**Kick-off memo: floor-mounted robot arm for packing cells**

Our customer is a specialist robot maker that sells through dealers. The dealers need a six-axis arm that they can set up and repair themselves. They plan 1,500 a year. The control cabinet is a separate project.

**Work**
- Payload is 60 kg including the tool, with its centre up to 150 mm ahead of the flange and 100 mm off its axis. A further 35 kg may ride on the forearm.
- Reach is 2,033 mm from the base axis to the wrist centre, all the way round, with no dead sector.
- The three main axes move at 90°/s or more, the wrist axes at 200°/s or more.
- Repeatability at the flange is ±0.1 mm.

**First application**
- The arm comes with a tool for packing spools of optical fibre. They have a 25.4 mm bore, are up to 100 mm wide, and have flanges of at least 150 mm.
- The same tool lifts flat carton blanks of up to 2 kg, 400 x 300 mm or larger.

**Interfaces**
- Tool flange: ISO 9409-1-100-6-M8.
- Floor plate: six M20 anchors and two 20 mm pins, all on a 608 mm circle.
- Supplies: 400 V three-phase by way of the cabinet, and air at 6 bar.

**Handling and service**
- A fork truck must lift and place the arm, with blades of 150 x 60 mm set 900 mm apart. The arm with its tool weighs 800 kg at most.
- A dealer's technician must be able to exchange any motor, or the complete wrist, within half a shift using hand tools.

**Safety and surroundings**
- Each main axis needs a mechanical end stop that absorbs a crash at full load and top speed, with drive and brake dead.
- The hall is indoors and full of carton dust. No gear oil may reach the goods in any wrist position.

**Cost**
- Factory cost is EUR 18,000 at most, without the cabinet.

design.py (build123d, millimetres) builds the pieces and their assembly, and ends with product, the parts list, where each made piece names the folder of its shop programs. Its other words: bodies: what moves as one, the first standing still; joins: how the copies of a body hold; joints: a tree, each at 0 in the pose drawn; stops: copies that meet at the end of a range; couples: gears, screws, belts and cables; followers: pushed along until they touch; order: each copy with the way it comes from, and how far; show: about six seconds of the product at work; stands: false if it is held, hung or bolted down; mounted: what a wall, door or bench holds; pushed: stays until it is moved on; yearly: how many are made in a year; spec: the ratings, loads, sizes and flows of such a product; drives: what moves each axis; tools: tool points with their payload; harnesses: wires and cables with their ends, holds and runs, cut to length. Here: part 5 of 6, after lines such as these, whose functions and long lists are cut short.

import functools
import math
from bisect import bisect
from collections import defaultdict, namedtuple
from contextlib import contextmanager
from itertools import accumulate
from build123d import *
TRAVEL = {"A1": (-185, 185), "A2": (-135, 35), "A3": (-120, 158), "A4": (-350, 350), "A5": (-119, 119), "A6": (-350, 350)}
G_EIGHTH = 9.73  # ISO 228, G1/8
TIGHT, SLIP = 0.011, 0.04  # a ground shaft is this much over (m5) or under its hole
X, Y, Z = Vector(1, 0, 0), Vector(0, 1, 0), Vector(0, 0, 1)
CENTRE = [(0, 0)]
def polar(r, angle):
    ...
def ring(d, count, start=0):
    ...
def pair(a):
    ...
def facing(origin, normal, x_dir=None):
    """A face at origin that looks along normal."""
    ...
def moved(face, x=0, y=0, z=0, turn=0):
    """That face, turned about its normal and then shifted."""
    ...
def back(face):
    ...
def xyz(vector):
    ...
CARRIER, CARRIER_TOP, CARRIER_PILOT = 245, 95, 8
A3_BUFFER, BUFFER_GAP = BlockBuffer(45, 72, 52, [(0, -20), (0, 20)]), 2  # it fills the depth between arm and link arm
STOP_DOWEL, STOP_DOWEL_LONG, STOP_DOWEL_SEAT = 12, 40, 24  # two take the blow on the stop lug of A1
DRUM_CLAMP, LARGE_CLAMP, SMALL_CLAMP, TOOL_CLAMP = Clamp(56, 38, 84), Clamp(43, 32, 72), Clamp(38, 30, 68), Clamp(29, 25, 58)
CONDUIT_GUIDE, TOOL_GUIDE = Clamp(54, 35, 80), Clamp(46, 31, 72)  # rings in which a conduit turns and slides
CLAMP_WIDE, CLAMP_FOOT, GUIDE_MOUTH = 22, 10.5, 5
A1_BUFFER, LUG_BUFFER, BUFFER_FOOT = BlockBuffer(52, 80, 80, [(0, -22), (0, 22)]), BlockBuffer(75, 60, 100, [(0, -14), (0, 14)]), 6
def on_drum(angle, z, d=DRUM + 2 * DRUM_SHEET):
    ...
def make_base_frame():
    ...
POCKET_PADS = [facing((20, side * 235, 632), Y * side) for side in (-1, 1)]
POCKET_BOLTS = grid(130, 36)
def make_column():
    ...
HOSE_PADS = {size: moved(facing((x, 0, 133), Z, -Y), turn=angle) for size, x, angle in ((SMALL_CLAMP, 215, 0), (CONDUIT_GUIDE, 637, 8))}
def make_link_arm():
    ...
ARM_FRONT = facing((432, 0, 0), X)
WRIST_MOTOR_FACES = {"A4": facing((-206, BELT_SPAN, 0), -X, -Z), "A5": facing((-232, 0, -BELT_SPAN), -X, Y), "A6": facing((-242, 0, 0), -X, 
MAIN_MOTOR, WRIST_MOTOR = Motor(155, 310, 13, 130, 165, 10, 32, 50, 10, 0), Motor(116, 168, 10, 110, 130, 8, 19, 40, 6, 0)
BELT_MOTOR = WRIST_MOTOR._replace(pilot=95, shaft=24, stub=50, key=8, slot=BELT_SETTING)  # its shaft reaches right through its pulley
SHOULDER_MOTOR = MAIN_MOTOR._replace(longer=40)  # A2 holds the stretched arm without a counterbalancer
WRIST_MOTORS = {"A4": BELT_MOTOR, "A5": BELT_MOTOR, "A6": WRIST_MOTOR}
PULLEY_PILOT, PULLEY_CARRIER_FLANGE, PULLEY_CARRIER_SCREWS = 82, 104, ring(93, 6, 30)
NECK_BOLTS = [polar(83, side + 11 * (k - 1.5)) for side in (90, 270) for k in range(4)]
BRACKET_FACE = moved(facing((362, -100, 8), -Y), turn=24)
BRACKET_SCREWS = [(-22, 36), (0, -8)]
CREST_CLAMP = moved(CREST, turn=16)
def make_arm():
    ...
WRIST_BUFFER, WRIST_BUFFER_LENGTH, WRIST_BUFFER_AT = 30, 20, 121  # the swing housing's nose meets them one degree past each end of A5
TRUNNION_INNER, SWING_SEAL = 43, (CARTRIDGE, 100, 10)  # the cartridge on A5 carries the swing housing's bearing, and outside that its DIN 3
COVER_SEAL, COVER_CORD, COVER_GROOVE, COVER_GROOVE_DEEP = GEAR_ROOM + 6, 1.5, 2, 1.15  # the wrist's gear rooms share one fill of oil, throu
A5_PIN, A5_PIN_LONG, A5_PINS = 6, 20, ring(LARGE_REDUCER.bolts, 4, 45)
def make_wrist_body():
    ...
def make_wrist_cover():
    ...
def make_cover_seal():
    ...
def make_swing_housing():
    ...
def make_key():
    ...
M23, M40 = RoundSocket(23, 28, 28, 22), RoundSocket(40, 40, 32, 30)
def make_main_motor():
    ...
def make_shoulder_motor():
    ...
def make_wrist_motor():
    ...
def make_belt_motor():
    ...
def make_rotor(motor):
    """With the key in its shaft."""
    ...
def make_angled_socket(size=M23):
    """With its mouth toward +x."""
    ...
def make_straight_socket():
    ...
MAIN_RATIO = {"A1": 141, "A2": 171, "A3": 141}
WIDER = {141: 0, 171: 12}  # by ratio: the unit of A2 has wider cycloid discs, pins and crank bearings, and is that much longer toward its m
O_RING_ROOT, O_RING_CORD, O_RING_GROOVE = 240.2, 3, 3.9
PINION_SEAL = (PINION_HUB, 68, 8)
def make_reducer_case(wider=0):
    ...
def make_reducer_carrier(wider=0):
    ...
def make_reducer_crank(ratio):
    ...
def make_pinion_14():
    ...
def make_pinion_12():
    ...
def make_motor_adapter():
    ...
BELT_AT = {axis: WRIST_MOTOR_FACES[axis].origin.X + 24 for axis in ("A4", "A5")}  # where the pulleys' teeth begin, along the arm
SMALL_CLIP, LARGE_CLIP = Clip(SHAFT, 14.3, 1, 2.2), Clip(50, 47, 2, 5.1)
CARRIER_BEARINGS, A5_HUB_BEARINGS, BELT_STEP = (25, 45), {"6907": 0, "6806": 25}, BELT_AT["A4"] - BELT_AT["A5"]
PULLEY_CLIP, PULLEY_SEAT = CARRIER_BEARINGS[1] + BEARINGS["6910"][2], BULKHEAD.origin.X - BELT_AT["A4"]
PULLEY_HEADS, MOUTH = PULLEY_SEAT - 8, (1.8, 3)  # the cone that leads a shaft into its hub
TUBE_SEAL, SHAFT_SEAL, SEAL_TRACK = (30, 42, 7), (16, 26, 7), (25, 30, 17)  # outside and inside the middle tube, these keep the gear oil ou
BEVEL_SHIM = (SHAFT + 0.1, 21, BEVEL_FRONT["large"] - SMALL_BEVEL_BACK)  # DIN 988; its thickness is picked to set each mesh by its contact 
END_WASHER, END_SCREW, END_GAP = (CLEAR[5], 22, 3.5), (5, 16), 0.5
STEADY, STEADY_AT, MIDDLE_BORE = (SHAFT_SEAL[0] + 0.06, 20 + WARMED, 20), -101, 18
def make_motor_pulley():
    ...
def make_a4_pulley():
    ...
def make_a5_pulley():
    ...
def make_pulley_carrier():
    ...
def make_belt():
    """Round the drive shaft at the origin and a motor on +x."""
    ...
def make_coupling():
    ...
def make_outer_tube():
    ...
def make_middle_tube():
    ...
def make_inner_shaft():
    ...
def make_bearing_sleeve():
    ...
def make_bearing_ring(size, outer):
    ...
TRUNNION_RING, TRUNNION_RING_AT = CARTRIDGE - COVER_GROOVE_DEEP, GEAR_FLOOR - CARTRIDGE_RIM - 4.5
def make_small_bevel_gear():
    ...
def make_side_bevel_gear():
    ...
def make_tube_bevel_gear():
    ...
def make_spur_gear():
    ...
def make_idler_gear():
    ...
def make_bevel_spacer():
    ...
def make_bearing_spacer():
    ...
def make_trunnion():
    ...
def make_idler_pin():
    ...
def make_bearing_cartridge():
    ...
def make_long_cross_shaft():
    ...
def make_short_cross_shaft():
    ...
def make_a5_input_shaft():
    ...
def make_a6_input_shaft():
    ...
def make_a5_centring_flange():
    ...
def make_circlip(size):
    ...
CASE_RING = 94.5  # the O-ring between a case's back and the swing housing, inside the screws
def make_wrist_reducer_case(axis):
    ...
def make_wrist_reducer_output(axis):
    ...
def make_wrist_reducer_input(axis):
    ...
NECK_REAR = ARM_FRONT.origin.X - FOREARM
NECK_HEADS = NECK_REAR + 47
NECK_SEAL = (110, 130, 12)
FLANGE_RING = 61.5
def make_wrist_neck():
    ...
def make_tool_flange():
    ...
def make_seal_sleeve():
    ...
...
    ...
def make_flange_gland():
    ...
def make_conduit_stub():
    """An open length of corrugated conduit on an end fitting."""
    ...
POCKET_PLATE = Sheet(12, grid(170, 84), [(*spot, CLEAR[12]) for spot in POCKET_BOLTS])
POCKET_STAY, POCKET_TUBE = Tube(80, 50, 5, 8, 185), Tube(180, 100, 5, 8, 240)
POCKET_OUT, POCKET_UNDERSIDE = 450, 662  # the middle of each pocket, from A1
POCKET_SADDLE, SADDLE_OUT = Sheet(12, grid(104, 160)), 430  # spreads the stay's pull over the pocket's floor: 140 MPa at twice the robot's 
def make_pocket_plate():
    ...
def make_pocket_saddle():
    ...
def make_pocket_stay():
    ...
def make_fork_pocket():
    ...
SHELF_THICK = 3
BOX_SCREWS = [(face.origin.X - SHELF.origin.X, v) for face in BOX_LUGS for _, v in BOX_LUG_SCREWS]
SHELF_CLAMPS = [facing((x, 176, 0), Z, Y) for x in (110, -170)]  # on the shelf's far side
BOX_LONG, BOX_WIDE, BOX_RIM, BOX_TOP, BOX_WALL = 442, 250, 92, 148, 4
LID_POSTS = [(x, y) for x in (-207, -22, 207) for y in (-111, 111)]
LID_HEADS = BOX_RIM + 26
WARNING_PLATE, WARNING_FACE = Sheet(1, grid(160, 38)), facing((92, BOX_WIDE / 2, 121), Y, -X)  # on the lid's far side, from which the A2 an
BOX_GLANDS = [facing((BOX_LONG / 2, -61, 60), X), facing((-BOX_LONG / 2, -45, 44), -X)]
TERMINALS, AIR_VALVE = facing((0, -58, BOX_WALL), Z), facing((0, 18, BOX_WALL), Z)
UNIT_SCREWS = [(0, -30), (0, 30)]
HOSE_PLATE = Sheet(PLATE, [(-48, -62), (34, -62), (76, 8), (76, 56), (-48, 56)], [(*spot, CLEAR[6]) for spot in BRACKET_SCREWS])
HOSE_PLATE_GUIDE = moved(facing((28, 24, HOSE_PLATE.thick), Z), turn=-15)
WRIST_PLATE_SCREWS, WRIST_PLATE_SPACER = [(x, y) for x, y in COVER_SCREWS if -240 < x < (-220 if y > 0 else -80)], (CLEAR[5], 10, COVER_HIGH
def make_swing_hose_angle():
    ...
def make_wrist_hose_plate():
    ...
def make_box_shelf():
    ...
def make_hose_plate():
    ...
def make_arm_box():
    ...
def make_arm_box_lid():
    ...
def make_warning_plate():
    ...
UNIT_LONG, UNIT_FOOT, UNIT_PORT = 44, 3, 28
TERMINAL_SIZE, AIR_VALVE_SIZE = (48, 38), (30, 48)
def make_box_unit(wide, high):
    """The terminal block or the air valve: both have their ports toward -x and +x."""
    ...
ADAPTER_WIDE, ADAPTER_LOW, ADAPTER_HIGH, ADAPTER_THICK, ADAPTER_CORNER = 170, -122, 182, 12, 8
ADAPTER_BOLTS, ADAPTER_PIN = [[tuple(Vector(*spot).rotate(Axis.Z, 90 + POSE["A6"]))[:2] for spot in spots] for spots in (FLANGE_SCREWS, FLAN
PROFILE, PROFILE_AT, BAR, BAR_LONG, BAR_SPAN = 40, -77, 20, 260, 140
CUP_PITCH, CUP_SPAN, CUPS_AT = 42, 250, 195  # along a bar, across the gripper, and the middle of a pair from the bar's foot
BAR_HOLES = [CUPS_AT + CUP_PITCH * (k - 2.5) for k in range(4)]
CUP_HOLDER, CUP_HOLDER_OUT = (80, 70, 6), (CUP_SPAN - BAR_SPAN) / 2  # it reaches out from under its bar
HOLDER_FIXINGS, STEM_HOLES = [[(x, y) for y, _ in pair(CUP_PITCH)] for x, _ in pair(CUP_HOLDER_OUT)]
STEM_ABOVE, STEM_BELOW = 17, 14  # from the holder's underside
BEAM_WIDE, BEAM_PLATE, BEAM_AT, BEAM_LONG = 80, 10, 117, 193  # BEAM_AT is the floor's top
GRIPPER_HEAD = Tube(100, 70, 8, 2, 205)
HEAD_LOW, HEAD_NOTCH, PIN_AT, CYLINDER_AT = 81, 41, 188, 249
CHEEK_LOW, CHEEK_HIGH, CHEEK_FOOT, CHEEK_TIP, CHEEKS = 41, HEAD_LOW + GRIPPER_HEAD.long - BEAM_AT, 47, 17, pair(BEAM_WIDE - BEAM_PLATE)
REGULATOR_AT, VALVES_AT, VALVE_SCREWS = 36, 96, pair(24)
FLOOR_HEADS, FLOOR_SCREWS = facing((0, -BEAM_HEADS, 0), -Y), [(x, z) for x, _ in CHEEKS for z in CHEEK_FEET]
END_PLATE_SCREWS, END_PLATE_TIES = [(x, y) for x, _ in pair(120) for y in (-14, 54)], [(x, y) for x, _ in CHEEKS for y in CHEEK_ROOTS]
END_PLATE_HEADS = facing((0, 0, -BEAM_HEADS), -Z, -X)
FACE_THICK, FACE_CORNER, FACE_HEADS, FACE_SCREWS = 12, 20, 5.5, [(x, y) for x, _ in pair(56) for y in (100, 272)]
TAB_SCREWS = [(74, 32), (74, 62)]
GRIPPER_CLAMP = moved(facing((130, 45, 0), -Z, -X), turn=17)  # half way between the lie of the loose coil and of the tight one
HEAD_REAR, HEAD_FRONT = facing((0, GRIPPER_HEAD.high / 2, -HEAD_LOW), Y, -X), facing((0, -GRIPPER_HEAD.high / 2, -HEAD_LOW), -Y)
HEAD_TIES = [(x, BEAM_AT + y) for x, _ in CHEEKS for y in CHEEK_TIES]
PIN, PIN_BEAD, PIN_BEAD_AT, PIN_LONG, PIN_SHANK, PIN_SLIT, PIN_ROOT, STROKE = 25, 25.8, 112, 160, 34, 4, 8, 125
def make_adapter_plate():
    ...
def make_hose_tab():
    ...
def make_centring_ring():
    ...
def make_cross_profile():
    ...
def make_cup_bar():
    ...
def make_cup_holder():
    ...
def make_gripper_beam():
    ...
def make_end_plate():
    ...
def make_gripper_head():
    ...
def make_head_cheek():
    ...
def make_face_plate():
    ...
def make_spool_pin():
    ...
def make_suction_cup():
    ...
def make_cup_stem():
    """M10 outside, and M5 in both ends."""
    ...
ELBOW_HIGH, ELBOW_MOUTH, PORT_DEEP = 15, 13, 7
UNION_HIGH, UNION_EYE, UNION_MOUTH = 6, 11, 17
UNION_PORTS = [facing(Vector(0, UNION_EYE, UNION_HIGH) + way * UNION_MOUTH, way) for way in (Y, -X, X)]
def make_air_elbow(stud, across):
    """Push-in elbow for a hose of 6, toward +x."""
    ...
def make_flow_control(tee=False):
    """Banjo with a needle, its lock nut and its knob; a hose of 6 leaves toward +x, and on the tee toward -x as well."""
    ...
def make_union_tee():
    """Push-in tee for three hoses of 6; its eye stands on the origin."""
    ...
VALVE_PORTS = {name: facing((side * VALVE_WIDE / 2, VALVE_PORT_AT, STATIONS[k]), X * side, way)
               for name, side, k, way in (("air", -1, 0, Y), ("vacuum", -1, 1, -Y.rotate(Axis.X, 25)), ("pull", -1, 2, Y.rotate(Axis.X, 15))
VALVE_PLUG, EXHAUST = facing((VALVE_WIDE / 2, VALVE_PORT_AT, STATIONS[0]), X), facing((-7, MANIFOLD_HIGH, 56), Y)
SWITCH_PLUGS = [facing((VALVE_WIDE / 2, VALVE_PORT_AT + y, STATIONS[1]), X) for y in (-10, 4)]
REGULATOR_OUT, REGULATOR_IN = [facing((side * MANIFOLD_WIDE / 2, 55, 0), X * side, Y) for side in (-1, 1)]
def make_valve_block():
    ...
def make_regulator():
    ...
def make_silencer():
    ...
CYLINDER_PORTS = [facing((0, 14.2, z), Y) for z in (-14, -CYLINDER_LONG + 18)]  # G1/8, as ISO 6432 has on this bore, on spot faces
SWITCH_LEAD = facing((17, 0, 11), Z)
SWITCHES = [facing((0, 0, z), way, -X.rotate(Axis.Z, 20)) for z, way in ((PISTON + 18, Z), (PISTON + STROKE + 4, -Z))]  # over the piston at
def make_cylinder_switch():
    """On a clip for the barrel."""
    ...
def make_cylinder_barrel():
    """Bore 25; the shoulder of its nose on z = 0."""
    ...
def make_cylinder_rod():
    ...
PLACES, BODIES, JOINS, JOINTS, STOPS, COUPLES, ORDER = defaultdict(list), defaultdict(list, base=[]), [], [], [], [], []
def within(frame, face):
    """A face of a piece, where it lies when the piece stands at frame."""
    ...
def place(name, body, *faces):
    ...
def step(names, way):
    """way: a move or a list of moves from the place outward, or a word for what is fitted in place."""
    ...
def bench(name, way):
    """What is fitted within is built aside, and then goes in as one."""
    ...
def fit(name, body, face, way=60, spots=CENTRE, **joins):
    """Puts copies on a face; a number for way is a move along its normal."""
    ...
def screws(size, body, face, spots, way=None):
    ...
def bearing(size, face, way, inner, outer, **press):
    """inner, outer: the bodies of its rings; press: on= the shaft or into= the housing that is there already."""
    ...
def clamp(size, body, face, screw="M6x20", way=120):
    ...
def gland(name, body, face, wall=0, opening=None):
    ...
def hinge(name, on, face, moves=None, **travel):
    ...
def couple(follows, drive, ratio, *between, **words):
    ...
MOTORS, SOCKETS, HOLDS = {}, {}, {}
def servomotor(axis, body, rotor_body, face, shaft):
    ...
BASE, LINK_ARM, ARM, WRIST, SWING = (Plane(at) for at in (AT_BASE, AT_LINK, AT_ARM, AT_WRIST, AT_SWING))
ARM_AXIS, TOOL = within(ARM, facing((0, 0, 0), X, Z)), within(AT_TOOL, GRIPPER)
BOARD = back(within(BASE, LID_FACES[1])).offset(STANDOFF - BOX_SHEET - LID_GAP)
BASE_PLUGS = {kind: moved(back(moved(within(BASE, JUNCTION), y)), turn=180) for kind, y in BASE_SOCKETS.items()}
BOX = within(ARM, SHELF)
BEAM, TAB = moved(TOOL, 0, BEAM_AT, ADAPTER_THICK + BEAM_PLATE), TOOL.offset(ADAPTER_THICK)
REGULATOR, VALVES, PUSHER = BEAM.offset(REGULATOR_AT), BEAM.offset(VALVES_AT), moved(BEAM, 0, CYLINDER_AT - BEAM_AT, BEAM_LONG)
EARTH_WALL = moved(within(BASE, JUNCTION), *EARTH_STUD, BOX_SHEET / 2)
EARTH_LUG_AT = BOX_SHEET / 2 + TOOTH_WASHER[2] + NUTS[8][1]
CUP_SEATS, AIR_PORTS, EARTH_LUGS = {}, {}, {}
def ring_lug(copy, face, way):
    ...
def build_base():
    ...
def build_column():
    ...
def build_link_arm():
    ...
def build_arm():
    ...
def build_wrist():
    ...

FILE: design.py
def build_wrist_drives():
    rearward, hubs = ARM_AXIS.z_dir * -150, {axis: ARM_AXIS.offset(x) for axis, x in BELT_AT.items()}
    with bench("pulley carrier", rearward):
        # Each inner ring is pressed on while its pulley stands on the press table. The carrier's shoulder lies between the two large outer rings, which slide in.
        pulleys = {"A4": fit("A4 pulley", "A4 shaft", hubs["A4"])}
        bearing("6910", hubs["A4"].offset(CARRIER_BEARINGS[0]), 50, "A4 shaft", "arm", on=pulleys["A4"])
        fit("Pulley carrier", "arm", hubs["A4"])
        bearing("6910", hubs["A4"].offset(CARRIER_BEARINGS[1]), 30, "A4 shaft", "arm", on=pulleys["A4"])
        fit("Large circlip", "A4 shaft", hubs["A4"].offset(PULLEY_CLIP), "opened")
        with bench("A5 pulley", rearward):  # its outer rings drop into the warmed A4 pulley
            pulleys["A5"] = fit("A5 pulley", "A5 shaft", hubs["A5"])
            for size, z in A5_HUB_BEARINGS.items():
                JOINS.append([bearing(size, hubs["A4"].offset(z), 50, "A5 shaft", "A4 shaft", on=pulleys["A5"])[1], pulleys["A4"], "press"])
    screws("M5x20", "arm", back(hubs["A4"].offset(PULLEY_HEADS)), PULLEY_CARRIER_SCREWS, 150)
    for axis, seat in WRIST_MOTOR_FACES.items():
        face, spots = back(within(ARM, seat)), ring(WRIST_MOTOR.circle, 4, 45)
        heads = back(face).offset(WRIST_MOTOR.flange)
        if axis in BELT_AT:
            # The belt is laid over its driven pulley through the bores. The motor goes in at the inner end of its slots, and is then drawn outward.
            rotor, teeth = f"{axis} rotor", face.offset(BELT_AT[axis] - seat.origin.X)
            belt = fit("Belt", "arm", Plane(hubs[axis].origin, teeth.origin - hubs[axis].origin, face.z_dir).offset(1), "threaded")
            with bench(f"{axis} motor", rearward):
                servomotor(axis, "arm", rotor, face, face)
                pulley = fit("Motor pulley", rotor, teeth, press=MOTORS[axis][1])
            hinge(rotor, "arm", face)
            couple(rotor, f"{axis} shaft", None, pulley, pulleys[axis], belt=belt)
            fit("Washer", "arm", heads, 240, spots)
            screws("M8x30", "arm", heads.offset(WASHER[2]), spots, 240)
        else:
            with bench(f"{axis} motor", rearward):
                servomotor(axis, "arm", "A6 shaft", face, face)
                fit("Coupling", "A6 shaft", face, press=MOTORS[axis][1])
            screws("M8x25", "arm", heads, spots, 240)
    with bench("wrist", ARM_AXIS.z_dir * 700):
        build_wrist()
    screws("M8x60", "arm", within(ARM, ARM_FRONT).offset(NECK_HEADS - NECK_REAR), NECK_BOLTS, 110)


def build_fork_pockets():
    for side, face in zip((-1, 1), POCKET_PADS):
        seat = POCKET_UNDERSIDE - POCKET_SADDLE.thick
        with bench(f"fork pocket {'near' if side < 0 else 'far'}", face.z_dir * 200):
            plate = fit("Pocket plate", "column", face)
            stay = fit("Pocket stay", "column", moved(face, 0, side * (face.origin.Z - seat + POCKET_STAY.high / 2), POCKET_PLATE.thick), weld=plate)
            saddle = fit("Pocket saddle", "column", facing((face.origin.X, side * SADDLE_OUT, seat), Z), weld=stay)
            fit("Fork pocket", "column", facing((-POCKET_TUBE.long / 2, side * POCKET_OUT, POCKET_UNDERSIDE + POCKET_TUBE.high / 2), X), Z * 60, weld=saddle)
        screws("M12x30", "column", face.offset(POCKET_PLATE.thick), POCKET_BOLTS, 340)


def build_arm_box():
    with bench("shelf", BOX.z_dir * 60):
        fit("Box shelf", "arm", back(BOX))
        for name, face in zip(("shelf front", "shelf rear"), SHELF_CLAMPS):
            HOLDS[name] = clamp(SMALL_CLAMP, "arm", within(BOX, face))
            fit("Lock nut", "arm", back(within(BOX, face)).offset(SHELF_THICK), 30, pair(SMALL_CLAMP.screws))
    fit("Arm box", "arm", BOX)
    screws("M8x20", "arm", BOX.offset(BOX_WALL), BOX_SCREWS, 120)
    for name, face in (("Terminal block", TERMINALS), ("Air valve", AIR_VALVE)):
        fit(name, "arm", within(BOX, face).offset(10), 120)
        screws("M4x12", "arm", within(BOX, face).offset(10 + UNIT_FOOT), UNIT_SCREWS, 120)
    for name, kind, face in zip(("box front", "box rear"), ("Tool hose gland", "Small gland"), BOX_GLANDS):
        HOLDS[name] = gland(kind, "arm", within(BOX, face), BOX_WALL, BOX.z_dir * 120)
    plate = within(ARM, BRACKET_FACE)
    fit("Hose plate", "arm", plate)
    screws("M6x16", "arm", plate.offset(HOSE_PLATE.thick), BRACKET_SCREWS)
    clamp(TOOL_GUIDE, "arm", within(plate, HOSE_PLATE_GUIDE), "M6x16")


def air_fitting(port, face, name="Air elbow"):
    AIR_PORTS[port] = fit(name, "flange", face, 30), within(face, facing((ELBOW_MOUTH, 0, ELBOW_HIGH), X))


def build_cups():
    bars = moved(TOOL, 0, PROFILE_AT, ADAPTER_THICK + PROFILE)
    fit("Cross profile", "flange", within(TOOL, facing((0, PROFILE_AT, ADAPTER_THICK + PROFILE / 2), X, Z)), TOOL.z_dir * 40)
    fit("Cup bar", "flange", bars, 40, pair(BAR_SPAN))
    screws("M8x70", "flange", within(TOOL, facing((0, PROFILE_AT, 0), -Z)), pair(BAR_SPAN))
    for name, side in (("near", -1), ("far", 1)):
        holder = within(bars, facing((side * (BAR_SPAN + CUP_HOLDER_OUT) / 2, -BAR / 2 - CUP_HOLDER[2], CUPS_AT), Y, X * side))
        fit("Cup holder", "flange", holder, -30)
        screws("M5x20", "flange", back(holder), HOLDER_FIXINGS)
        for k, spot in enumerate(STEM_HOLES[::-side]):
            stem, cup = moved(moved(holder, *spot), turn=-90 * side + 180 * k), f"{name} cup {k + 1}"
            fit("Cup stem", "flange", stem, -30)
            fit("Nut M10", "flange", stem.offset(CUP_HOLDER[2]), 30)
            CUP_SEATS[cup] = back(stem).offset(STEM_BELOW)
            fit("Suction cup", "flange", CUP_SEATS[cup])
            air_fitting(cup, stem.offset(STEM_ABOVE), "Cup elbow" if k else "Cup tee")
        tee, mouth = AIR_PORTS[f"{name} cup 1"]
        AIR_PORTS[f"{name} cups"] = tee, back(mouth).offset(2 * ELBOW_MOUTH)
    seat = within(bars, facing((-BAR_SPAN / 2, BAR / 2, BAR_HOLES[1]), Y))
    union = fit("Union tee", "flange", seat, 30)
    screws("M5x20", "flange", seat.offset(2 * UNION_HIGH), CENTRE)
    AIR_PORTS.update({name: (union, within(seat, face)) for name, face in zip(("union", "union near", "union far"), UNION_PORTS)})


def build_valves():
    for name, frame in (("Regulator", REGULATOR), ("Valve block", VALVES)):
        fit(name, "flange", frame, TOOL.y_dir * 120)
        screws("M4x16", "flange", within(frame, facing((0, -BEAM_PLATE, 0), -Y)), VALVE_SCREWS)
    air_fitting("regulator", within(REGULATOR, REGULATOR_OUT))
    for name, face in VALVE_PORTS.items():
        air_fitting(name, within(VALVES, face), "Air elbow" if name == "air" else "Flow control")
    fit("Silencer", "flange", within(VALVES, EXHAUST))


def build_gripper():
    head = within(BEAM, facing((0, HEAD_LOW - BEAM_AT, BEAM_LONG + GRIPPER_HEAD.high / 2), Y))
    front = within(head, HEAD_FRONT)
    with bench("gripper", TOOL.z_dir * 80):
        plate = fit("Adapter plate", "flange", TOOL)
        fit("Centring ring", "flange", TOOL, -30, press=plate)
        fit("Dowel 8x20", "flange", TOOL.offset(-8), -30, ADAPTER_PIN, press=plate)
        with bench("beam", TOOL.z_dir * 60):
            fit("Gripper beam", "flange", BEAM)
            for x, _ in CHEEKS:
                fit("Head cheek", "flange", within(BEAM, facing((x + BEAM_PLATE / 2, 0, 0), -X, Z)), TOOL.y_dir * 60)
            screws("M5x16", "flange", within(BEAM, FLOOR_HEADS), FLOOR_SCREWS)
            fit("End plate", "flange", BEAM, -40)
            screws("M5x16", "flange", within(BEAM, END_PLATE_HEADS), END_PLATE_TIES)
            build_valves()
        screws("M8x20", "flange", BEAM, END_PLATE_SCREWS)
        build_cups()
        fit("Hose tab", "flange", TAB)
        screws("M6x16", "flange", TAB.offset(PLATE), TAB_SCREWS)
        HOLDS["gripper"] = clamp(TOOL_CLAMP, "flange", within(TAB, GRIPPER_CLAMP), "M6x16")
        fit("Gripper head", "flange", head, TOOL.z_dir * 160)
        screws("M5x20", "flange", front.offset(GRIPPER_HEAD.wall - GRIPPER_HEAD.high), HEAD_TIES, 100)
        MOTORS["pusher"] = step(place("Cylinder barrel", "flange", PUSHER) + place("Cylinder rod", "pusher", PUSHER), TOOL.z_dir * -320)
        fit("Cylinder nut", "flange", PUSHER.offset(GRIPPER_HEAD.wall), 110)
        fit("Face plate", "flange", front)
        screws("M6x16", "flange", front.offset(FACE_HEADS), FACE_SCREWS)
        seat = moved(front, 0, PIN_AT, FACE_THICK)
        fit("Spool pin", "flange", seat)
        fit("Nut M12", "flange", back(seat).offset(FACE_THICK + GRIPPER_HEAD.wall), [TOOL.z_dir * -18, TOOL.y_dir * -130])
        for name, face, angle in zip(("rod end", "cap end"), CYLINDER_PORTS, (130, -20)):
            air_fitting(name, moved(within(PUSHER, face), turn=angle), "Cylinder elbow")
    screws("M8x20", "flange", TOOL.offset(ADAPTER_THICK), ADAPTER_BOLTS)
    for face in SWITCHES:
        fit("Cylinder switch", "flange", within(PUSHER, face), within(PUSHER, face).x_dir * 60, snap="Cylinder barrel-1")
    JOINTS.append({"name": "pusher", "type": "slide", "on": "flange", "moves": "pusher", "at": xyz(PUSHER.origin), "axis": xyz(PUSHER.z_dir), "range": [0, STROKE]})


def close_up():
    fit("Arm box lid", "arm", BOX)
    screws("M4x35", "arm", BOX.offset(LID_HEADS), LID_POSTS, 80)
    fit("Warning plate", "arm", within(BOX, WARNING_FACE), 30, glue="Arm box lid-1")
    fit("Drum hatch", "base", BASE, within(BASE, on_drum(WINDOW_FROM + WINDOW_ANGLE / 2, 0)).z_dir * 120)
    for at in HATCH_SCREWS:
        fit("Hatch screw", "base", within(BASE, on_drum(*at)).offset(HATCH_THICK), 20)
    for face in LID_FACES:
        fit("Lid gasket", "base", within(BASE, face))
    near, far = [within(BASE, face).offset(LID_GAP) for face in LID_FACES]
    with bench("board lid", far.z_dir * 60):
        lid = fit("Board lid", "base", far)
        fit("Standoff", "base", back(far.offset(BOX_SHEET)), -20, BOARD_SCREWS, press=lid)
        fit("Resolver board", "base", BOARD)
        screws("M3x6", "base", BOARD.offset(BOARD_THICK), BOARD_SCREWS)
    fit("Junction lid", "base", near)
    for face in (near, far):
        fit("Long button screw", "base", face.offset(BOX_SHEET), 30, LID_SCREWS)
    for kind, face in BASE_PLUGS.items():
        fit(f"{kind.capitalize()} plug", "base", face, snap=f"{kind.capitalize()} socket-1")  # the socket's two levers lock it


for build in (build_base, build_column, build_link_arm, build_arm, build_wrist_drives, build_fork_pockets, build_arm_box, build_gripper, close_up):
    build()


def placed(name, piece):
    return [at * piece for at in PLACES[name]]


if __name__ == "__main__":
    assembly = Compound(children=[
        *placed("Base frame", make_base_frame()),  # Base frame
        *placed("Drum clamp", make_clamp(DRUM_CLAMP)),  # Drum clamp
        *placed("Tooth lock washer", make_washer(*TOOTH_WASHER)),  # Tooth lock washer
        *placed("Stop ring", make_stop_ring()),  # Stop ring
        *placed("Stop dog", make_stop_dog()),  # Stop dog
        *placed("Stop shoe", make_stop_shoe()),  # Stop shoe
        *placed("Base buffer", make_block_buffer(A1_BUFFER)),  # Base buffer
        *placed("Drum", make_drum()),  # Drum
        *placed("Junction box", make_junction_box()),  # Junction box
        *placed("Partition", make_partition()),  # Partition
        *placed("Screen clamp", make_screen_clamp()),  # Screen clamp
        *placed("Gauge bracket", make_gauge_bracket()),  # Gauge bracket
        *placed("Seam strap", make_seam_strap()),  # Seam strap
        *placed("Button screw", make_button_screw(6, 10)),  # Button screw
        *placed("Nut M6", make_nut(6)),  # Nut M6
        *placed("Motor socket", make_base_socket("motor")),  # Motor socket
        *placed("Data socket", make_base_socket("data")),  # Data socket
        *placed("Earth stud", make_earth_stud()),  # Earth stud
        *placed("Nut M8", make_nut(8)),  # Nut M8
        *placed("Clinch nut M6", make_clinch_nut(6)),  # Clinch nut M6
        *placed("Clinch nut M4", make_clinch_nut(4)),  # Clinch nut M4
        *placed("Power grommet", make_grommet(GROMMETS["Power"])),  # Power grommet
        *placed("Resolver grommet", make_grommet(GROMMETS["Resolver"])),  # Resolver grommet
        *placed("Earth grommet", make_grommet(GROMMETS["Earth"])),  # Earth grommet
        *placed("Drain pipe", make_drain_pipe()),  # Drain pipe
        *placed("Drain elbow", make_drain_elbow()),  # Drain elbow
        *placed("Sealing ring", make_washer(*PIPE_RING)),  # Sealing ring
        *placed("Drain plug", make_screw_plug(16)),  # Drain plug

        *placed("Gauge cartridge", make_gauge_cartridge()),  # Gauge cartridge
        *placed("Gauge spring", make_gauge_spring()),  # Gauge spring
        *placed("Gauge pin", make_gauge_pin()),  # Gauge pin
        *placed("Long gauge cartridge", make_long_gauge_cartridge()),  # Long gauge cartridge
        *placed("Long gauge pin", make_long_gauge_pin()),  # Long gauge pin
        *placed("Gauge keeper", make_gauge_keeper()),  # Gauge keeper
        *placed("Gauge cap", make_gauge_cap()),  # Gauge cap
        *placed("Nut M12", make_nut(12)),  # Nut M12
        *placed("Column", make_column()),  # Column
        *placed("Reducer case", make_reducer_case()),  # Reducer case
        *placed("Reducer carrier", make_reducer_carrier()),  # Reducer carrier
        *placed("Reducer crank 49", make_reducer_crank(141)),  # Reducer crank 49
        *placed("O-ring", make_o_ring((O_RING_ROOT + CARRIER) / 2, O_RING_CORD)),  # O-ring
        *placed("Motor adapter", make_motor_adapter()),  # Motor adapter
        *placed("Pinion seal", make_lip_seal(*PINION_SEAL)),  # Pinion seal
        *placed("Stop dowel", make_dowel(STOP_DOWEL + TIGHT, STOP_DOWEL_LONG)),  # Stop dowel
        *placed("Stop lug", make_stop_lug()),  # Stop lug
        *placed("Base cover", make_base_cover()),  # Base cover
        *placed("Notch plate", make_notch_plate()),  # Notch plate
        *placed("Countersunk screw", make_countersunk_screw(4, 10)),  # Countersunk screw
        *placed("Main motor", make_main_motor()),  # Main motor
        *placed("Main motor rotor", make_rotor(MAIN_MOTOR)),  # Main motor rotor
        *placed("Main motor angled socket", make_angled_socket()),  # Main motor angled socket
        *placed("Pinion 14", make_pinion_14()),  # Pinion 14
        *placed("Cable tray", make_cable_tray()),  # Cable tray
        *placed("Long button screw", make_button_screw(6, 12)),  # Long button screw
        *placed("Large clamp", make_clamp(LARGE_CLAMP)),  # Large clamp
        *placed("Conduit guide", make_clamp(CONDUIT_GUIDE, GUIDE_MOUTH)),  # Conduit guide
        *placed("Outlet box", make_outlet_box()),  # Outlet box
        *placed("Hose stay", make_hose_stay()),  # Hose stay
        *placed("Large gland", make_wall_gland(LARGE_CLAMP)),  # Large gland
        *placed("Gland nut", make_nut(GLAND_THREAD)),  # Gland nut
        *placed("Conduit stub", make_conduit_stub()),  # Conduit stub
        *placed("Notch pin", make_notch_pin()),  # Notch pin
        *placed("Gauge block", make_gauge_block()),  # Gauge block
        *placed("Gauge holder", make_gauge_holder()),  # Gauge holder
        *placed("Shoulder reducer case", make_reducer_case(WIDER[171])),  # Shoulder reducer case
        *placed("Shoulder reducer carrier", make_reducer_carrier(WIDER[171])),  # Shoulder reducer carrier
        *placed("Reducer crank 51", make_reducer_crank(171)),  # Reducer crank 51
        *placed("Link arm", make_link_arm()),  # Link arm
        *placed("Lug buffer", make_block_buffer(LUG_BUFFER)),  # Lug buffer
        *placed("Shoulder motor", make_shoulder_motor()),  # Shoulder motor
        *placed("Shoulder motor rotor", make_rotor(SHOULDER_MOTOR)),  # Shoulder motor rotor
        *placed("Shoulder motor power socket", make_angled_socket(M40)),  # Shoulder motor power socket
        *placed("Shoulder motor angled socket", make_angled_socket()),  # Shoulder motor angled socket
        *placed("Pinion 12", make_pinion_12()),  # Pinion 12
        *placed("Arm", make_arm()),  # Arm
        *placed("Buffer", make_block_buffer(A3_BUFFER)),  # Buffer
        *placed("Belt plug", make_belt_plug()),  # Belt plug
        *placed("Flange gland", make_flange_gland()),  # Flange gland
        *placed("Small clamp", make_clamp(SMALL_CLAMP)),  # Small clamp
        *placed("Wrist body", make_wrist_body()),  # Wrist body
        *placed("Seal sleeve", make_seal_sleeve()),  # Seal sleeve
        *placed("Wrist buffer", make_buffer(WRIST_BUFFER, WRIST_BUFFER_LENGTH)),  # Wrist buffer
        *placed("Middle tube", make_middle_tube()),  # Middle tube
        *placed("Steady bush", make_bush(*STEADY)),  # Steady bush
        *placed("Seal track", make_bush(*SEAL_TRACK)),  # Seal track
        *placed("Bearing 6005 inner ring", make_bearing_ring("6005", False)),  # Bearing 6005 inner ring
        *placed("Bearing 6005 outer ring", make_bearing_ring("6005", True)),  # Bearing 6005 outer ring
        *placed("Key", make_key()),  # Key
        *placed("Bearing sleeve", make_bearing_sleeve()),  # Bearing sleeve
        *placed("Tube seal", make_lip_seal(*TUBE_SEAL)),  # Tube seal
        *placed("Shaft seal", make_lip_seal(*SHAFT_SEAL)),  # Shaft seal
        *placed("Swing seal", make_lip_seal(*SWING_SEAL)),  # Swing seal
        *placed("Case seal", make_o_ring(CASE_RING, COVER_CORD)),  # Case seal
        *placed("Trunnion", make_trunnion()),  # Trunnion
        *placed("Trunnion seal", make_o_ring(TRUNNION_RING, COVER_CORD)),  # Trunnion seal
        *placed("Bearing spacer", make_bearing_spacer()),  # Bearing spacer
        *placed("End washer", make_end_washer()),  # End washer
        *placed("End screw", make_countersunk_screw(*END_SCREW)),  # End screw
        *placed("Access plug", make_access_plug()),  # Access plug
        *placed("Tube bevel gear", make_tube_bevel_gear()),  # Tube bevel gear
        *placed("Bearing 6002 inner ring", make_bearing_ring("6002", False)),  # Bearing 6002 inner ring
        *placed("Bearing 6002 outer ring", make_bearing_ring("6002", True)),  # Bearing 6002 outer ring
        *placed("Inner shaft", make_inner_shaft()),  # Inner shaft
        *placed("Bevel shim", make_washer(*BEVEL_SHIM)),  # Bevel shim
        *placed("Small bevel gear", make_small_bevel_gear()),  # Small bevel gear
        *placed("Bearing cartridge", make_bearing_cartridge()),  # Bearing cartridge
        *placed("Short cross shaft", make_short_cross_shaft()),  # Short cross shaft
        *placed("Side bevel gear", make_side_bevel_gear()),  # Side bevel gear
        *placed("Spur gear", make_spur_gear()),  # Spur gear
        *placed("Circlip", make_circlip(SMALL_CLIP)),  # Circlip
        *placed("Long cross shaft", make_long_cross_shaft()),  # Long cross shaft
        *placed("Swing housing", make_swing_housing()),  # Swing housing
        *placed("A6 input shaft", make_a6_input_shaft()),  # A6 input shaft
        *placed("Bevel spacer", make_bevel_spacer()),  # Bevel spacer
        *placed("A6 reducer case", make_wrist_reducer_case("A6")),  # A6 reducer case
        *placed("A6 reducer output", make_wrist_reducer_output("A6")),  # A6 reducer output
        *placed("A6 reducer input", make_wrist_reducer_input("A6")),  # A6 reducer input
        *placed("Tool flange", make_tool_flange()),  # Tool flange
        *placed("Flange seal", make_o_ring(FLANGE_RING, COVER_CORD)),  # Flange seal
        *placed("A5 reducer case", make_wrist_reducer_case("A5")),  # A5 reducer case
        *placed("A5 reducer output", make_wrist_reducer_output("A5")),  # A5 reducer output
        *placed("A5 reducer input", make_wrist_reducer_input("A5")),  # A5 reducer input
        *placed("Bearing 6816 inner ring", make_bearing_ring("6816", False)),  # Bearing 6816 inner ring
        *placed("Bearing 6816 outer ring", make_bearing_ring("6816", True)),  # Bearing 6816 outer ring
        *placed("A5 input shaft", make_a5_input_shaft()),  # A5 input shaft
        *placed("A5 centring flange", make_a5_centring_flange()),  # A5 centring flange
        *placed("Dowel 6x20", make_dowel(A5_PIN, A5_PIN_LONG)),  # Dowel 6x20
        *placed("Idler pin", make_idler_pin()),  # Idler pin
        *placed("Idler gear", make_idler_gear()),  # Idler gear
        *placed("Wrist cover", make_wrist_cover()),  # Wrist cover
        *placed("Cover seal", make_cover_seal()),  # Cover seal
        *placed("Oil plug", make_screw_plug(30, slotted=True)),  # Oil plug
        *placed("Wrist neck", make_wrist_neck()),  # Wrist neck
        *placed("Neck seal", make_lip_seal(*NECK_SEAL)),  # Neck seal
        *placed("A4 reducer case", make_wrist_reducer_case("A4")),  # A4 reducer case
        *placed("A4 reducer output", make_wrist_reducer_output("A4")),  # A4 reducer output
        *placed("A4 reducer input", make_wrist_reducer_input("A4")),  # A4 reducer input
        *placed("Outer tube", make_outer_tube()),  # Outer tube
        *placed("A4 pulley", make_a4_pulley()),  # A4 pulley
        *placed("Pulley carrier", make_pulley_carrier()),  # Pulley carrier
        *placed("Bearing 6910 inner ring", make_bearing_ring("6910", False)),  # Bearing 6910 inner ring
        *placed("Bearing 6910 outer ring", make_bearing_ring("6910", True)),  # Bearing 6910 outer ring
        *placed("Bearing 6907 inner ring", make_bearing_ring("6907", False)),  # Bearing 6907 inner ring
        *placed("Bearing 6907 outer ring", make_bearing_ring("6907", True)),  # Bearing 6907 outer ring
        *placed("Bearing 6806 inner ring", make_bearing_ring("6806", False)),  # Bearing 6806 inner ring
        *placed("Bearing 6806 outer ring", make_bearing_ring("6806", True)),  # Bearing 6806 outer ring
        *placed("Large circlip", make_circlip(LARGE_CLIP)),  # Large circlip
        *placed("A5 pulley", make_a5_pulley()),  # A5 pulley
        *placed("Coupling", make_coupling()),  # Coupling
        *placed("Wrist motor", make_wrist_motor()),  # Wrist motor
        *placed("Wrist motor rotor", make_rotor(WRIST_MOTOR)),  # Wrist motor rotor
        *placed("Wrist motor angled socket", make_angled_socket()),  # Wrist motor angled socket
        *placed("Motor pulley", make_motor_pulley()),  # Motor pulley
        *placed("Washer", make_washer(*WASHER)),  # Washer
        *placed("Belt", make_belt()),  # Belt
        *placed("Belt motor", make_belt_motor()),  # Belt motor
        *placed("Belt motor rotor", make_rotor(BELT_MOTOR)),  # Belt motor rotor
        *placed("Belt motor angled socket", make_angled_socket()),  # Belt motor angled socket
        *placed("Belt motor straight socket", make_straight_socket()),  # Belt motor straight socket
        *placed("Pocket plate", make_pocket_plate()),  # Pocket plate
        *placed("Pocket stay", make_pocket_stay()),  # Pocket stay
        *placed("Pocket saddle", make_pocket_saddle()),  # Pocket saddle
        *placed("Fork pocket", make_fork_pocket()),  # Fork pocket
        *placed("Box shelf", make_box_shelf()),  # Box shelf
        *placed("Lock nut", make_lock_nut()),  # Lock nut
        *placed("Arm box", make_arm_box()),  # Arm box
        *placed("Terminal block", make_box_unit(*TERMINAL_SIZE)),  # Terminal block
        *placed("Air valve", make_box_unit(*AIR_VALVE_SIZE)),  # Air valve
        *placed("Tool hose gland", make_wall_gland(TOOL_CLAMP)),  # Tool hose gland
        *placed("Tool hose guide", make_clamp(TOOL_GUIDE, GUIDE_MOUTH)),  # Tool hose guide
        *placed("Tool hose clamp", make_clamp(TOOL_CLAMP)),  # Tool hose clamp
        *placed("Small gland", make_wall_gland(SMALL_CLAMP)),  # Small gland
        *placed("Hose plate", make_hose_plate()),  # Hose plate
        *placed("Wrist hose plate", make_wrist_hose_plate()),  # Wrist hose plate
        *placed("Swing hose angle", make_swing_hose_angle()),  # Swing hose angle
        *placed("Plate spacer", make_washer(*WRIST_PLATE_SPACER)),  # Plate spacer
        *placed("Adapter plate", make_adapter_plate()),  # Adapter plate
        *placed("Centring ring", make_centring_ring()),  # Centring ring
        *placed("Dowel 8x20", make_dowel(8, 20)),  # Dowel 8x20
        *placed("Cross profile", make_cross_profile()),  # Cross profile
        *placed("Cup bar", make_cup_bar()),  # Cup bar
        *placed("Suction cup", make_suction_cup()),  # Suction cup
        *placed("Air elbow", make_air_elbow(5, 9)),  # Air elbow
        *placed("Cylinder elbow", make_air_elbow(G_EIGHTH, 13)),  # Cylinder elbow
        *placed("Gripper beam", make_gripper_beam()),  # Gripper beam
        *placed("Hose tab", make_hose_tab()),  # Hose tab
        *placed("Valve block", make_valve_block()),  # Valve block
        *placed("Gripper head", make_gripper_head()),  # Gripper head
        *placed("Head cheek", make_head_cheek()),  # Head cheek
        *placed("Face plate", make_face_plate()),  # Face plate
        *placed("Spool pin", make_spool_pin()),  # Spool pin
        *placed("End plate", make_end_plate()),  # End plate
        *placed("Cup holder", make_cup_holder()),  # Cup holder
        *placed("Cup stem", make_cup_stem()),  # Cup stem
        *placed("Nut M10", make_nut(10)),  # Nut M10
        *placed("Cup tee", make_flow_control(tee=True)),  # Cup tee
        *placed("Cup elbow", make_flow_control()),  # Cup elbow
        *placed("Flow control", make_flow_control()),  # Flow control
        *placed("Union tee", make_union_tee()),  # Union tee
        *placed("Regulator", make_regulator()),  # Regulator
        *placed("Silencer", make_silencer()),  # Silencer
        *placed("Cylinder switch", make_cylinder_switch()),  # Cylinder switch
        *placed("Cylinder barrel", make_cylinder_barrel()),  # Cylinder barrel
        *placed("Cylinder rod", make_cylinder_rod()),  # Cylinder rod
        *placed("Cylinder nut", make_nut(22)),  # Cylinder nut
        *placed("Arm box lid", make_arm_box_lid()),  # Arm box lid
        *placed("Warning plate", make_warning_plate()),  # Warning plate
        *placed("Drum hatch", make_drum_hatch()),  # Drum hatch
        *placed("Hatch screw", make_button_screw(5, 6)),  # Hatch screw
        *placed("Lid gasket", make_lid_gasket()),  # Lid gasket
        *placed("Board lid", make_board_lid()),  # Board lid
        *placed("Standoff", make_standoff()),  # Standoff
        *placed("Resolver board", make_resolver_board()),  # Resolver board
        *placed("Junction lid", make_junction_lid()),  # Junction lid
        *placed("Motor plug", make_motor_plug()),  # Motor plug
        *placed("Data plug", make_data_plug()),  # Data plug
        *placed("Screw M3x6", make_screw(3, 6)),  # Screw M3x6
        *placed("Screw M4x10", make_screw(4, 10)),  # Screw M4x10
        *placed("Screw M4x12", make_screw(4, 12)),  # Screw M4x12
        *placed("Screw M4x16", make_screw(4, 16)),  # Screw M4x16
        *placed("Screw M4x35", make_screw(4, 35)),  # Screw M4x35
        *placed("Screw M5x16", make_screw(5, 16)),  # Screw M5x16
        *placed("Screw M5x20", make_screw(5, 20)),  # Screw M5x20
        *placed("Screw M5x35", make_screw(5, 35)),  # Screw M5x35
        *placed("Screw M5x40", make_screw(5, 40)),  # Screw M5x40
        *placed("Screw M6x12", make_screw(6, 12)),  # Screw M6x12
        *placed("Screw M6x16", make_screw(6, 16)),  # Screw M6x16
        *placed("Screw M6x20", make_screw(6, 20)),  # Screw M6x20
        *placed("Screw M6x40", make_screw(6, 40)),  # Screw M6x40
        *placed("Screw M6x50", make_screw(6, 50)),  # Screw M6x50
        *placed("Screw M6x60", make_screw(6, 60)),  # Screw M6x60
        *placed("Screw M6x70", make_screw(6, 70)),  # Screw M6x70
        *placed("Screw M8x16", make_screw(8, 16)),  # Screw M8x16
        *placed("Screw M8x20", make_screw(8, 20)),  # Screw M8x20
        *placed("Screw M8x25", make_screw(8, 25)),  # Screw M8x25
        *placed("Screw M8x30", make_screw(8, 30)),  # Screw M8x30
        *placed("Screw M8x60", make_screw(8, 60)),  # Screw M8x60
        *placed("Screw M8x70", make_screw(8, 70)),  # Screw M8x70
        *placed("Screw M10x30", make_screw(10, 30)),  # Screw M10x30
        *placed("Screw M10x40", make_screw(10, 40)),  # Screw M10x40
        *placed("Screw M10x45", make_screw(10, 45)),  # Screw M10x45
        *placed("Screw M10x70", make_screw(10, 70)),  # Screw M10x70
        *placed("Screw M12x30", make_screw(12, 30)),  # Screw M12x30
        *placed("Screw M12x40", make_screw(12, 40)),  # Screw M12x40
    ])


# ---------------------------------------------------------------- wiring
# The cabinet holds the fuses, the servo amplifiers, the brake outputs, the two-channel stop circuit and the monitored limit that cuts A1 and A3 off at 95 degrees a second; the robot's wiring ends at its two base sockets.
# Motor socket, for each axis: U, V, W at 400 V (13 A on A1 and A3 and 17 A on A2, each 39 A at the peak; 4 A on A4 to A6, 12 A at the peak), earth, and the brake's 24 V, 1 A.
# Its frame holds six modules with crimp contacts: one of 40 A for each of A1 to A3 (4 mm2, and 6 on A2), one for the brakes, and two of 16 A and 0.75 mm2 for A4 to A6
# Each motor cable's screen is clamped all round on the partition and in its motor plug's shell, and its drain wire ends on the frame's earth terminal.
# Column and arm are earthed through their motors; the link arm has a conductor of its own from the base frame.
# Data socket: 24 V, 0.5 A for the resolver board, and RS-422. The board feeds each resolver and reads it and the winding's temperature sensor.
# Supply hose: air at 6 bar, and 24 V, 1 A with the signals of the gripper's valves, by way of the box on the arm.
MODULE_PITCH, COIL, SPARE_LOOP = 14.65, 106, 158  # the last two are radii of the tool hose
A1_LOOP = [(212, 100, 88), (215, 70, 88), (215, 30, 90), (225, -5, 140), (238, -20, 255), (240, -5, 385), (236, 30, 445), (230, 70, 447), (228, 100, 447)]  # radius, angle and height in the drum
DATA_NETS = ("+24V", "GND", "TXP", "TXN", "RXP", "RXN", "SCREEN")
TOOL_NETS = ("TOOL_24V", "TOOL_0V", "VACUUM", "HELD", "PUSH", "PULL", "PUSHED", "PULLED")
CORE_COLOURS = ("white", "brown", "green", "yellow", "grey", "pink", "blue", "red", "black")  # DIN 47100
POWER_CORES = {"U": ("1", "black"), "PE": ("2", "green-yellow"), "W": ("3", "grey"), "V": ("4", "brown"), "BRAKE": ("A", "red 0.75 mm2"), "BRAKE_0V": ("B", "blue 0.75 mm2"),
               "SCREEN": ("shell", "black 0.75 mm2")}  # pin in the motor's M23 plug, and colour
M40_PINS = {"U": "U", "PE": "PE", "W": "W", "V": "V", "BRAKE": "+", "BRAKE_0V": "-", "SCREEN": "shell"}  # in the power plug of A2
DRUM_CONDUIT, LARGE_CONDUIT, SMALL_CONDUIT, TOOL_CONDUIT = "conduit 42", "conduit 32", "conduit 28", "conduit 21"


def resolver_nets(axis):
    return "EXCP", "EXCN", *[f"{net}_{axis}" for net in ("SINP", "SINN", "COSP", "COSN", "TEMP")], "GND", "SCREEN"


def via(frame, *points):
    return [[round(v, 1) for v in frame.from_local_coords(point)] for point in points]


def breakout(frame, at, along):
    return {"at": via(frame, at)[0], "along": xyz((frame.from_local_coords(along) - frame.origin).normalized())}


def end(copy, by, face, **words):
    return {"on": copy, "by": by, "at": xyz(face.origin), "out": xyz(face.z_dir), "row": xyz(face.x_dir), **words}


def open_end(frame, at, out, **words):
    return {"by": "open", "at": via(frame, at)[0], "out": breakout(frame, at, out)["along"], **words}


def covered(cover, *way):
    return {"via": list(way), "cover": cover}


def signal_cable(kind, start, finish, nets, amps=0.1):
    """A screen's drain wire is sleeved black, and takes the last pin."""
    cores = [[net, str(pin), str(pin), *(("black", 0) if net == "SCREEN" else (colour, amps))] for pin, (net, colour) in enumerate(zip(nets, CORE_COLOURS), 1)]
    return {"kind": kind, "from": start, "to": finish, "cores": cores}


def air_hose(d, start, finish, colour="blue"):
    return {"kind": f"PU hose {d}x{d - 2}", "d": d, "colour": colour, "from": start, "to": finish}


def holds(*names):
    return {name: HOLDS[name] for name in names}


def base_insert(kind):
    return moved(back(BASE_PLUGS[kind]), z=14, turn=90 - HOODS[kind].turn)


def motor_contacts():
    """The contact of each net: its name by module and number, and its place."""
    main, wrist = [[f"{net}_{axis}" for axis in axes for net in ("U", "V", "W", "PE")] for axes in (MAIN_RATIO, WRIST_MOTORS)]
    modules = [wrist[:6], main[:4], main[4:8], [f"{net}_{axis}" for axis in TRAVEL for net in ("BRAKE", "BRAKE_0V")], main[8:], wrist[6:]]
    spots = {f"SCREEN_{axis}": (f"frame{k + 1}", (MODULE_PITCH * (3.4 if k % 2 else -3.4), 4 * (k // 2))) for k, axis in enumerate(TRAVEL)}
    for m, (letter, nets) in enumerate(zip("abcdef", modules)):
        poles = len(nets) // 2
        for k, net in enumerate(nets):
            spots[net] = f"{letter}{k + 1}", (MODULE_PITCH * (m - 2.5) + 7 * (k // poles - 0.5), 27 / poles * (k % poles - (poles - 1) / 2))
    return {net: (name, xyz(base_insert("motor").from_local_coords(spot))) for net, (name, spot) in spots.items()}


def motor_harness():
    contacts = motor_contacts()
    ends, cables = {name: EARTH_LUGS[name] for name in ("frame out", "link arm")}, []
    for name, axes, amps, size in (("main contacts", MAIN_RATIO, 40, 6), ("wrist contacts", WRIST_MOTORS, 16, 0.75)):
        pins = dict(contact for net, contact in contacts.items() if net[-2:] in axes)
        ends[name] = end("Motor socket-1", "ferrule", base_insert("motor"), pins=pins, amps=amps, mm2=size)
    for k, axis in enumerate(TRAVEL):
        for name, (socket, mouth, thread) in zip(("power", "resolver"), SOCKETS[axis]):
            ends[f"{axis} {name}"] = end(socket, f"M{thread} {8 if name == 'power' else 9}", mouth, keyed="by its insert and the length of its lead")
        ends[f"{axis} board"] = {"board": "Resolver board-1", "ref": f"J{k + 2}", "keyed": "by its axis marker"}
        start, size, d, amps = ("main contacts", 6, 14.5, 17) if axis == "A2" else ("main contacts", 4, 13, 13) if axis in MAIN_RATIO else ("wrist contacts", 0.75, 8.1, 4)
        cores = [[f"{net}_{axis}", contacts[f"{net}_{axis}"][0], M40_PINS[net] if axis == "A2" else pin, colour, {"PE": 0, "SCREEN": 0, "BRAKE": 1, "BRAKE_0V": 1}.get(net, amps)] for net, (pin, colour) in POWER_CORES.items()]
        cables += [{"kind": f"4x{size}+2x0.75 screened robot cable", "d": d, "from": start, "to": f"{axis} power", "cores": cores},
                   signal_cable("8x0.14 screened robot cable, twisted pairs", f"{axis} board", f"{axis} resolver", resolver_nets(axis))]
    world = Plane.XY
    splits = {"board split": breakout(BASE, (-335, 72, 185), (0, -1, -0.2)), "base split": breakout(BASE, (-192, 72, 140), (0.3, 0.75, -0.6)),
              "outlet split": breakout(world, (-243, 62, 505), (-0.25, -0.85, 0.5)), "column split": breakout(world, (-160, -60, 600), (0.5, -0.35, 0.8)),
              "A2 split": breakout(world, (290, 30, 712), (0.6, 0.8, 0)), "A3 split": breakout(ARM, (215, 215, -30), (-0.75, 0.62, 0.2)), "wrist split": breakout(ARM, (-165, 246, 0), (-1, 0, 0))}
    runs = [["main contacts", 59, "screens", 195, HOLDS["power grommet"]["at"], "base split"], ["wrist contacts", 58, "screens"], ["frame out", 150, "base split"],
            ["shoulder", 135, *via(LINK_ARM, (20, -20, 72), (4, -12, 40)), "link arm"],
            *[[f"{axis} board", length, "board split"] for axis, length in zip(TRAVEL, (95, 105, 130, 130, 135, 150))], ["board split", 75, "resolver grommet", 120, "base split"],
            covered(DRUM_CONDUIT, "base split", 159, "foot", 1400, *via(world, *[(*polar(r, a), z) for r, a, z in A1_LOOP]),
                    "loop", 210, "outlet split"),
            covered(LARGE_CONDUIT, "outlet split", 146, "outlet", 350, *via(world, (-215, -180, 532), (-120, -235, 528)), "tray",
                    635, *via(world, (110, -312, 532), (225, -355, 570), (315, -388, 660), (355, -374, 760), (353, -315, 810)), "shoulder",
                    1335, *via(LINK_ARM, (250, 0, 45), (600, 0, 45), (720, 0, 60)), HOLDS["elbow"]["at"],
                    *via(ARM, (-5, -315, -140), (60, -335, -110), (170, -300, -85), (245, -215, -58)), "arm in", 212, "arm out", 128, "A3 split"),
            covered("braid", "outlet split", 190, *via(world, (-212, -15, 555)), "column split", 555, *via(world, (-90, -112, 660), (60, -112, 680), (180, -60, 705)), "A2 split"),
            covered(SMALL_CONDUIT, "A3 split", 372, *via(ARM, (90, 255, 15), (-20, 248, 12)), "wing", 39, "wrist split")]
    for name, back_by, (a1, a2, a3, a4, a5, a6) in (("power", 0, (145, 174, 106, 225, 335, 325)), ("resolver", 34, (190, 170, 170, 245, 360, 395))):
        runs += [["column split", a1, f"A1 {name}"], ["A2 split", a2, f"A2 {name}"], ["A3 split", a3, f"A3 {name}"], ["wrist split", a4, f"A4 {name}"],
                 ["wrist split", a5, *via(ARM, (-260, 262, -80), (-335 - back_by, 225, -140)), f"A5 {name}"], ["wrist split", a6, *via(ARM, (-260, 245, 65), (-345 - back_by, 190, 90)), f"A6 {name}"]]
    return {"name": "Motor harness", "after": "@gripper", "ends": ends, "holds": {**holds("screens", "resolver grommet", "foot", "loop", "outlet", "tray", "shoulder", "arm in", "arm out", "wing"), **splits},
            "runs": runs, "cables": cables, "wires": [["PE", "frame out.1", "link arm.1", "4 mm2 flex green-yellow", 0]]}


def data_harness():
    return {"name": "Data harness", "after": "@gripper", "ends": {"data socket": end("Data socket-1", "ferrule", base_insert("data"), pitch=5), "board": {"board": "Resolver board-1", "ref": "J1", "keyed": "by its marker"}},
            "runs": [["data socket", 122, "board"]], "cables": [signal_cable("6x0.25 screened cable, twisted pairs", "data socket", "board", DATA_NETS, 0.5)]}


def earth_harness():
    """Bonds the motor socket's earth contact to the stud, and the stud to the base frame."""
    ends = {"contact": end("Motor socket-1", "screw", moved(back(BASE_PLUGS["motor"]), 50, 11, 14)), "stud in": ring_lug("Earth stud-1", EARTH_WALL.offset(EARTH_LUG_AT), Z),
            "stud out": ring_lug("Earth stud-1", EARTH_WALL.offset(EARTH_LUG_AT + LUG_THICK), (EARTH_WALL.x_dir - Z).normalized()), "frame": EARTH_LUGS["frame"]}
    return {"name": "Earth harness", "after": "@gripper", "ends": ends, "holds": holds("earth grommet"), "runs": [["contact", 115, "stud in"], ["stud out", 140, "earth grommet", 170, "frame"]],
            "wires": [["PE", f"{start}.1", f"{finish}.1", "6 mm2 green-yellow", 0] for start, finish in (("contact", "stud in"), ("stud out", "frame"))]}


def floor_cable(kind, socket, d, length):
    """The first length of the cable to the cabinet."""
    face = within(BASE_PLUGS[kind], facing((0, -HOODS[kind].gland[2], HOODS[kind].gland[1]), -Y))
    foot = BASE.to_local_coords(face.origin)
    return {"name": f"{kind.capitalize()} floor cable", "ends": {"plug": end(socket, "heavy-duty", face, drawn=f"{kind.capitalize()} plug-1"), "cabinet": open_end(BASE, (foot.X - 240, foot.Y, d / 2 + 1), (1, 0, 0))},
            "runs": [["plug", length, "cabinet"]], "cables": [{"kind": f"{kind} connecting cable", "d": d, "from": "plug", "to": "cabinet"}]}

def box_ends(side):
    """The terminals and the air port on the rear (-1) or the front (1) of the two units in the arm box."""
    port = facing((side * UNIT_LONG / 2, 0, 10 + UNIT_PORT), X * side)
    return {"terminals": end("Terminal block-1", "ferrule", within(within(BOX, TERMINALS), port), pitch=5), "air": end("Air valve-1", "fitting", within(within(BOX, AIR_VALVE), port))}


def supply_hose():
    """It rises from a duct in the floor in a bight, which A1 draws round the drum, either way. Each free length crosses one axis."""
    round_drum = via(Plane.XY, (183, -448, 75), (324, -270, 42), (396, -130, 45), (411, 24, 55), (380, 149, 71), (322, 179, 114), (316, 96, 189), (311, -94, 255), (237, -265, 321), (182, -415, 470))
    rising = via(Plane.XY, (217, -480, 610), (297, -510, 710), (304, -473, 800), (276, -410, 890), (258, -373, 952))  # close beside the motor harness's loop
    guided = via(within(LINK_ARM, HOSE_PADS[CONDUIT_GUIDE]), *[(0, run, CONDUIT_GUIDE.height) for run in (-60, 0, 60)])
    over_elbow = via(ARM, (140, -418, -160), (240, -373, -100), (305, -276, -22)) + via(within(ARM, CREST_CLAMP), (0, -80, SMALL_CLAMP.height))
    return {"name": "Supply hose", "after": "@gripper", "ends": {"floor": open_end(Plane.XY, (162, -498, 38), (0.31, 0.7, 0.64)), **box_ends(-1)},
            "holds": {**holds("stay", "lower hose", "crest", "shelf front", "shelf rear", "box rear"), "split": breakout(within(BOX, BOX_GLANDS[1]), (0, 0, -41), (0, 0, -1))},
            "runs": [covered(SMALL_CONDUIT, "floor", 1620, *round_drum, "stay", 535, *rising, "lower hose", 1280, *guided, *over_elbow,
                             "crest", 360, *via(ARM, (250, 70, 160), (215, 165, 140)), "shelf front", 281, "shelf rear",
                             428, *via(BOX, (-290, 150, 25), (-345, 60, 25), (-305, -25, 38)), "box rear", 49, "split"),
                     ["split", 160, "terminals"], ["split", 180, "air"]],
            "cables": [signal_cable("8x0.25 robot cable", "floor", "terminals", TOOL_NETS, 0.5), air_hose(8, "floor", "air")]}


def tool_hose():
    """It slides through two guides and hangs between them. A spare loop behind the wrist pays out what A4 asks, and draws it back
    An arch crosses A5, and a coil round the flange A6."""
    bight = via(ARM, (320, -95, 175), (368, -137, 80), (392, -137, -18), (455, -100, -146), (552, -15, -209), (632, 80, -167))
    loop = via(WRIST, (-149, 142, -62), (-121, 171, -52)) + [point for k in range(1, 9) for point in via(moved(WRIST, -235 - 6 * k, 288), (*polar(SPARE_LOOP, 41 * k - 44), k * k - 64))]
    arch = via(WRIST, (-120, 272, 12), (-82, 348, 10), (-22, 385, -5), (40, 350, -22), (65, 270, -20))
    coil = via(TOOL, *[(*polar(COIL, angle), angle / 11 - 87) for angle in range(65, 696, 42)])
    return {"name": "Tool hose", "after": "@gripper", "ends": {**box_ends(1), "valve plug": end("Valve block-1", "M12 8", within(VALVES, VALVE_PLUG)), "valve air": end("Regulator-1", "fitting", within(REGULATOR, REGULATOR_IN))},
            "holds": {**holds("box front", "wrist", "swing", "gripper"), "split": breakout(within(BOX, BOX_GLANDS[0]), (0, 0, -41), (0, 0, 1)), "mouth": breakout(within(TAB, GRIPPER_CLAMP), (0, 40, TOOL_CLAMP.height), (0, 1, 0))},
            "runs": [["terminals", 160, "split"], ["air", 195, "split"],
                     covered(TOOL_CONDUIT, "split", 48, "box front", 1935, *bight, *loop, "wrist", 510, *arch, "swing", 1440, *coil, "gripper", 41, "mouth"),
                     ["mouth", 190, "valve plug"], ["mouth", 190, "valve air"]],
            "cables": [signal_cable("8x0.25 robot cable", "terminals", "valve plug", TOOL_NETS, 0.5), air_hose(8, "air", "valve air")]}


def gripper_hoses():
    """From the regulator to the valves, and on to the cylinder. One vacuum hose, with a spare loop, is teed to the two pairs of cups."""
    tapes = {f"tape {k}": {"by": "tape", "on": "Cup bar-1", **breakout(TOOL, (x - BAR_SPAN / 2, PROFILE_AT + BAR / 2 + 3.5, 100), (0, 0, 1))} for k, (x, _) in enumerate(pair(10), 1)}
    tapes["tape 3"] = {"by": "tape", "on": "Adapter plate-1", **breakout(TOOL, (-62, 20, ADAPTER_THICK + 3.5), (0, 1, 0))}
    down, loop = via(TOOL, (-52, 125, 86), (-64, 70, 45), (-74, 10, 26), (-76, -42, 55)), via(TOOL, (-72, -35, 160), (-68, 20, 178), (-62, 80, 110), (-56, 70, 45))
    ways = [("grey", "regulator", 92, *via(TOOL, (-41, 218, 70)), "air"), ("grey", "pull", 122, "rod end"), ("blue", "push", 215, *via(TOOL, (55, 262, 100)), "cap end"),
            ("blue", "vacuum", 305, *down, "tape 1", 370, *loop, "tape 3", 135, "tape 2", 57, "union"), ("blue", "union near", 62, "near cups"), ("blue", "union far", 205, *via(TOOL, (80, -61, 172)), "far cups"),
            *[("blue", f"{side} cup 1", CUP_PITCH - 2 * ELBOW_MOUTH, f"{side} cup 2") for side in ("near", "far")]]
    return [{"name": f"Gripper hose {k}", "ends": {name: end(AIR_PORTS[name][0], "fitting", AIR_PORTS[name][1]) for name in (way[0], way[-1])}, "holds": {name: tape for name, tape in tapes.items() if name in way},
             "runs": [way], "cables": [air_hose(6, way[0], way[-1], colour)]} for k, (colour, *way) in enumerate(ways, 1)]


def switch_leads():
    ways = [(205, [(-22, 226, 120), (-20, 220, 185), (-20, 198, 198)]), (165, [(-22, 232, 140), (0, 220, 145), (18, 220, 185), (20, 198, 198)])]
    return [{"name": f"Switch lead {k}", "ends": {"switch": end(f"Cylinder switch-{k}", "mould", within(within(PUSHER, face), SWITCH_LEAD)), "plug": end("Valve block-1", "M8 3", within(VALVES, plug), keyed="by its marker")},
             "runs": [["switch", length, *via(TOOL, *points), "plug"]], "cables": [{"kind": "3x0.14 sensor cable", "d": 2.8, "colour": "grey", "from": "switch", "to": "plug", "amps": 0.05}]}
            for k, (face, plug, (length, points)) in enumerate(zip(SWITCHES, SWITCH_PLUGS, ways), 1)]


# ---------------------------------------------------------------- the product
def made(material, finish, *names, **more):
    return {name: {"folder": name.lower().replace(" ", "_"), "material": material, "finish": finish, **more} for name in names}


def bought(label, material, finish, grams=None, **more):
    return {"bought": label, "material": material, "finish": finish, **({"grams": grams} if grams else {}), **more}


ORANGE, BLACK, GREY, DARK_STEEL, BLACK_PLASTIC, BLUE_PLASTIC = "#dc5420 paint", "#1b1c1e paint", "#b9bbbd paint", "blackened steel", "black plastic", "#2f74c8 plastic"
IRON, CAST_ALLOY, ALLOY, EXTRUSION, SHEET_ALLOY = "ductile iron", "aluminium A356", "aluminium 6061-T6", "aluminium 6063-T6", "aluminium 5052-H32"
STEEL, STRONG_STEEL, SHEET_STEEL, FREE_STEEL = "mild steel S235", "structural steel S355", "steel DC01", "free-cutting steel 11SMnPb30"
CARBON_STEEL, SHAFT_STEEL, GEAR_STEEL, BEARING_STEEL = "steel C45", "alloy steel 42CrMo4", "case-hardening steel 16MnCr5", "bearing steel 100Cr6"
MAIN_REDUCER = "two-stage cycloidal reducer with main bearings, 3100 N m"
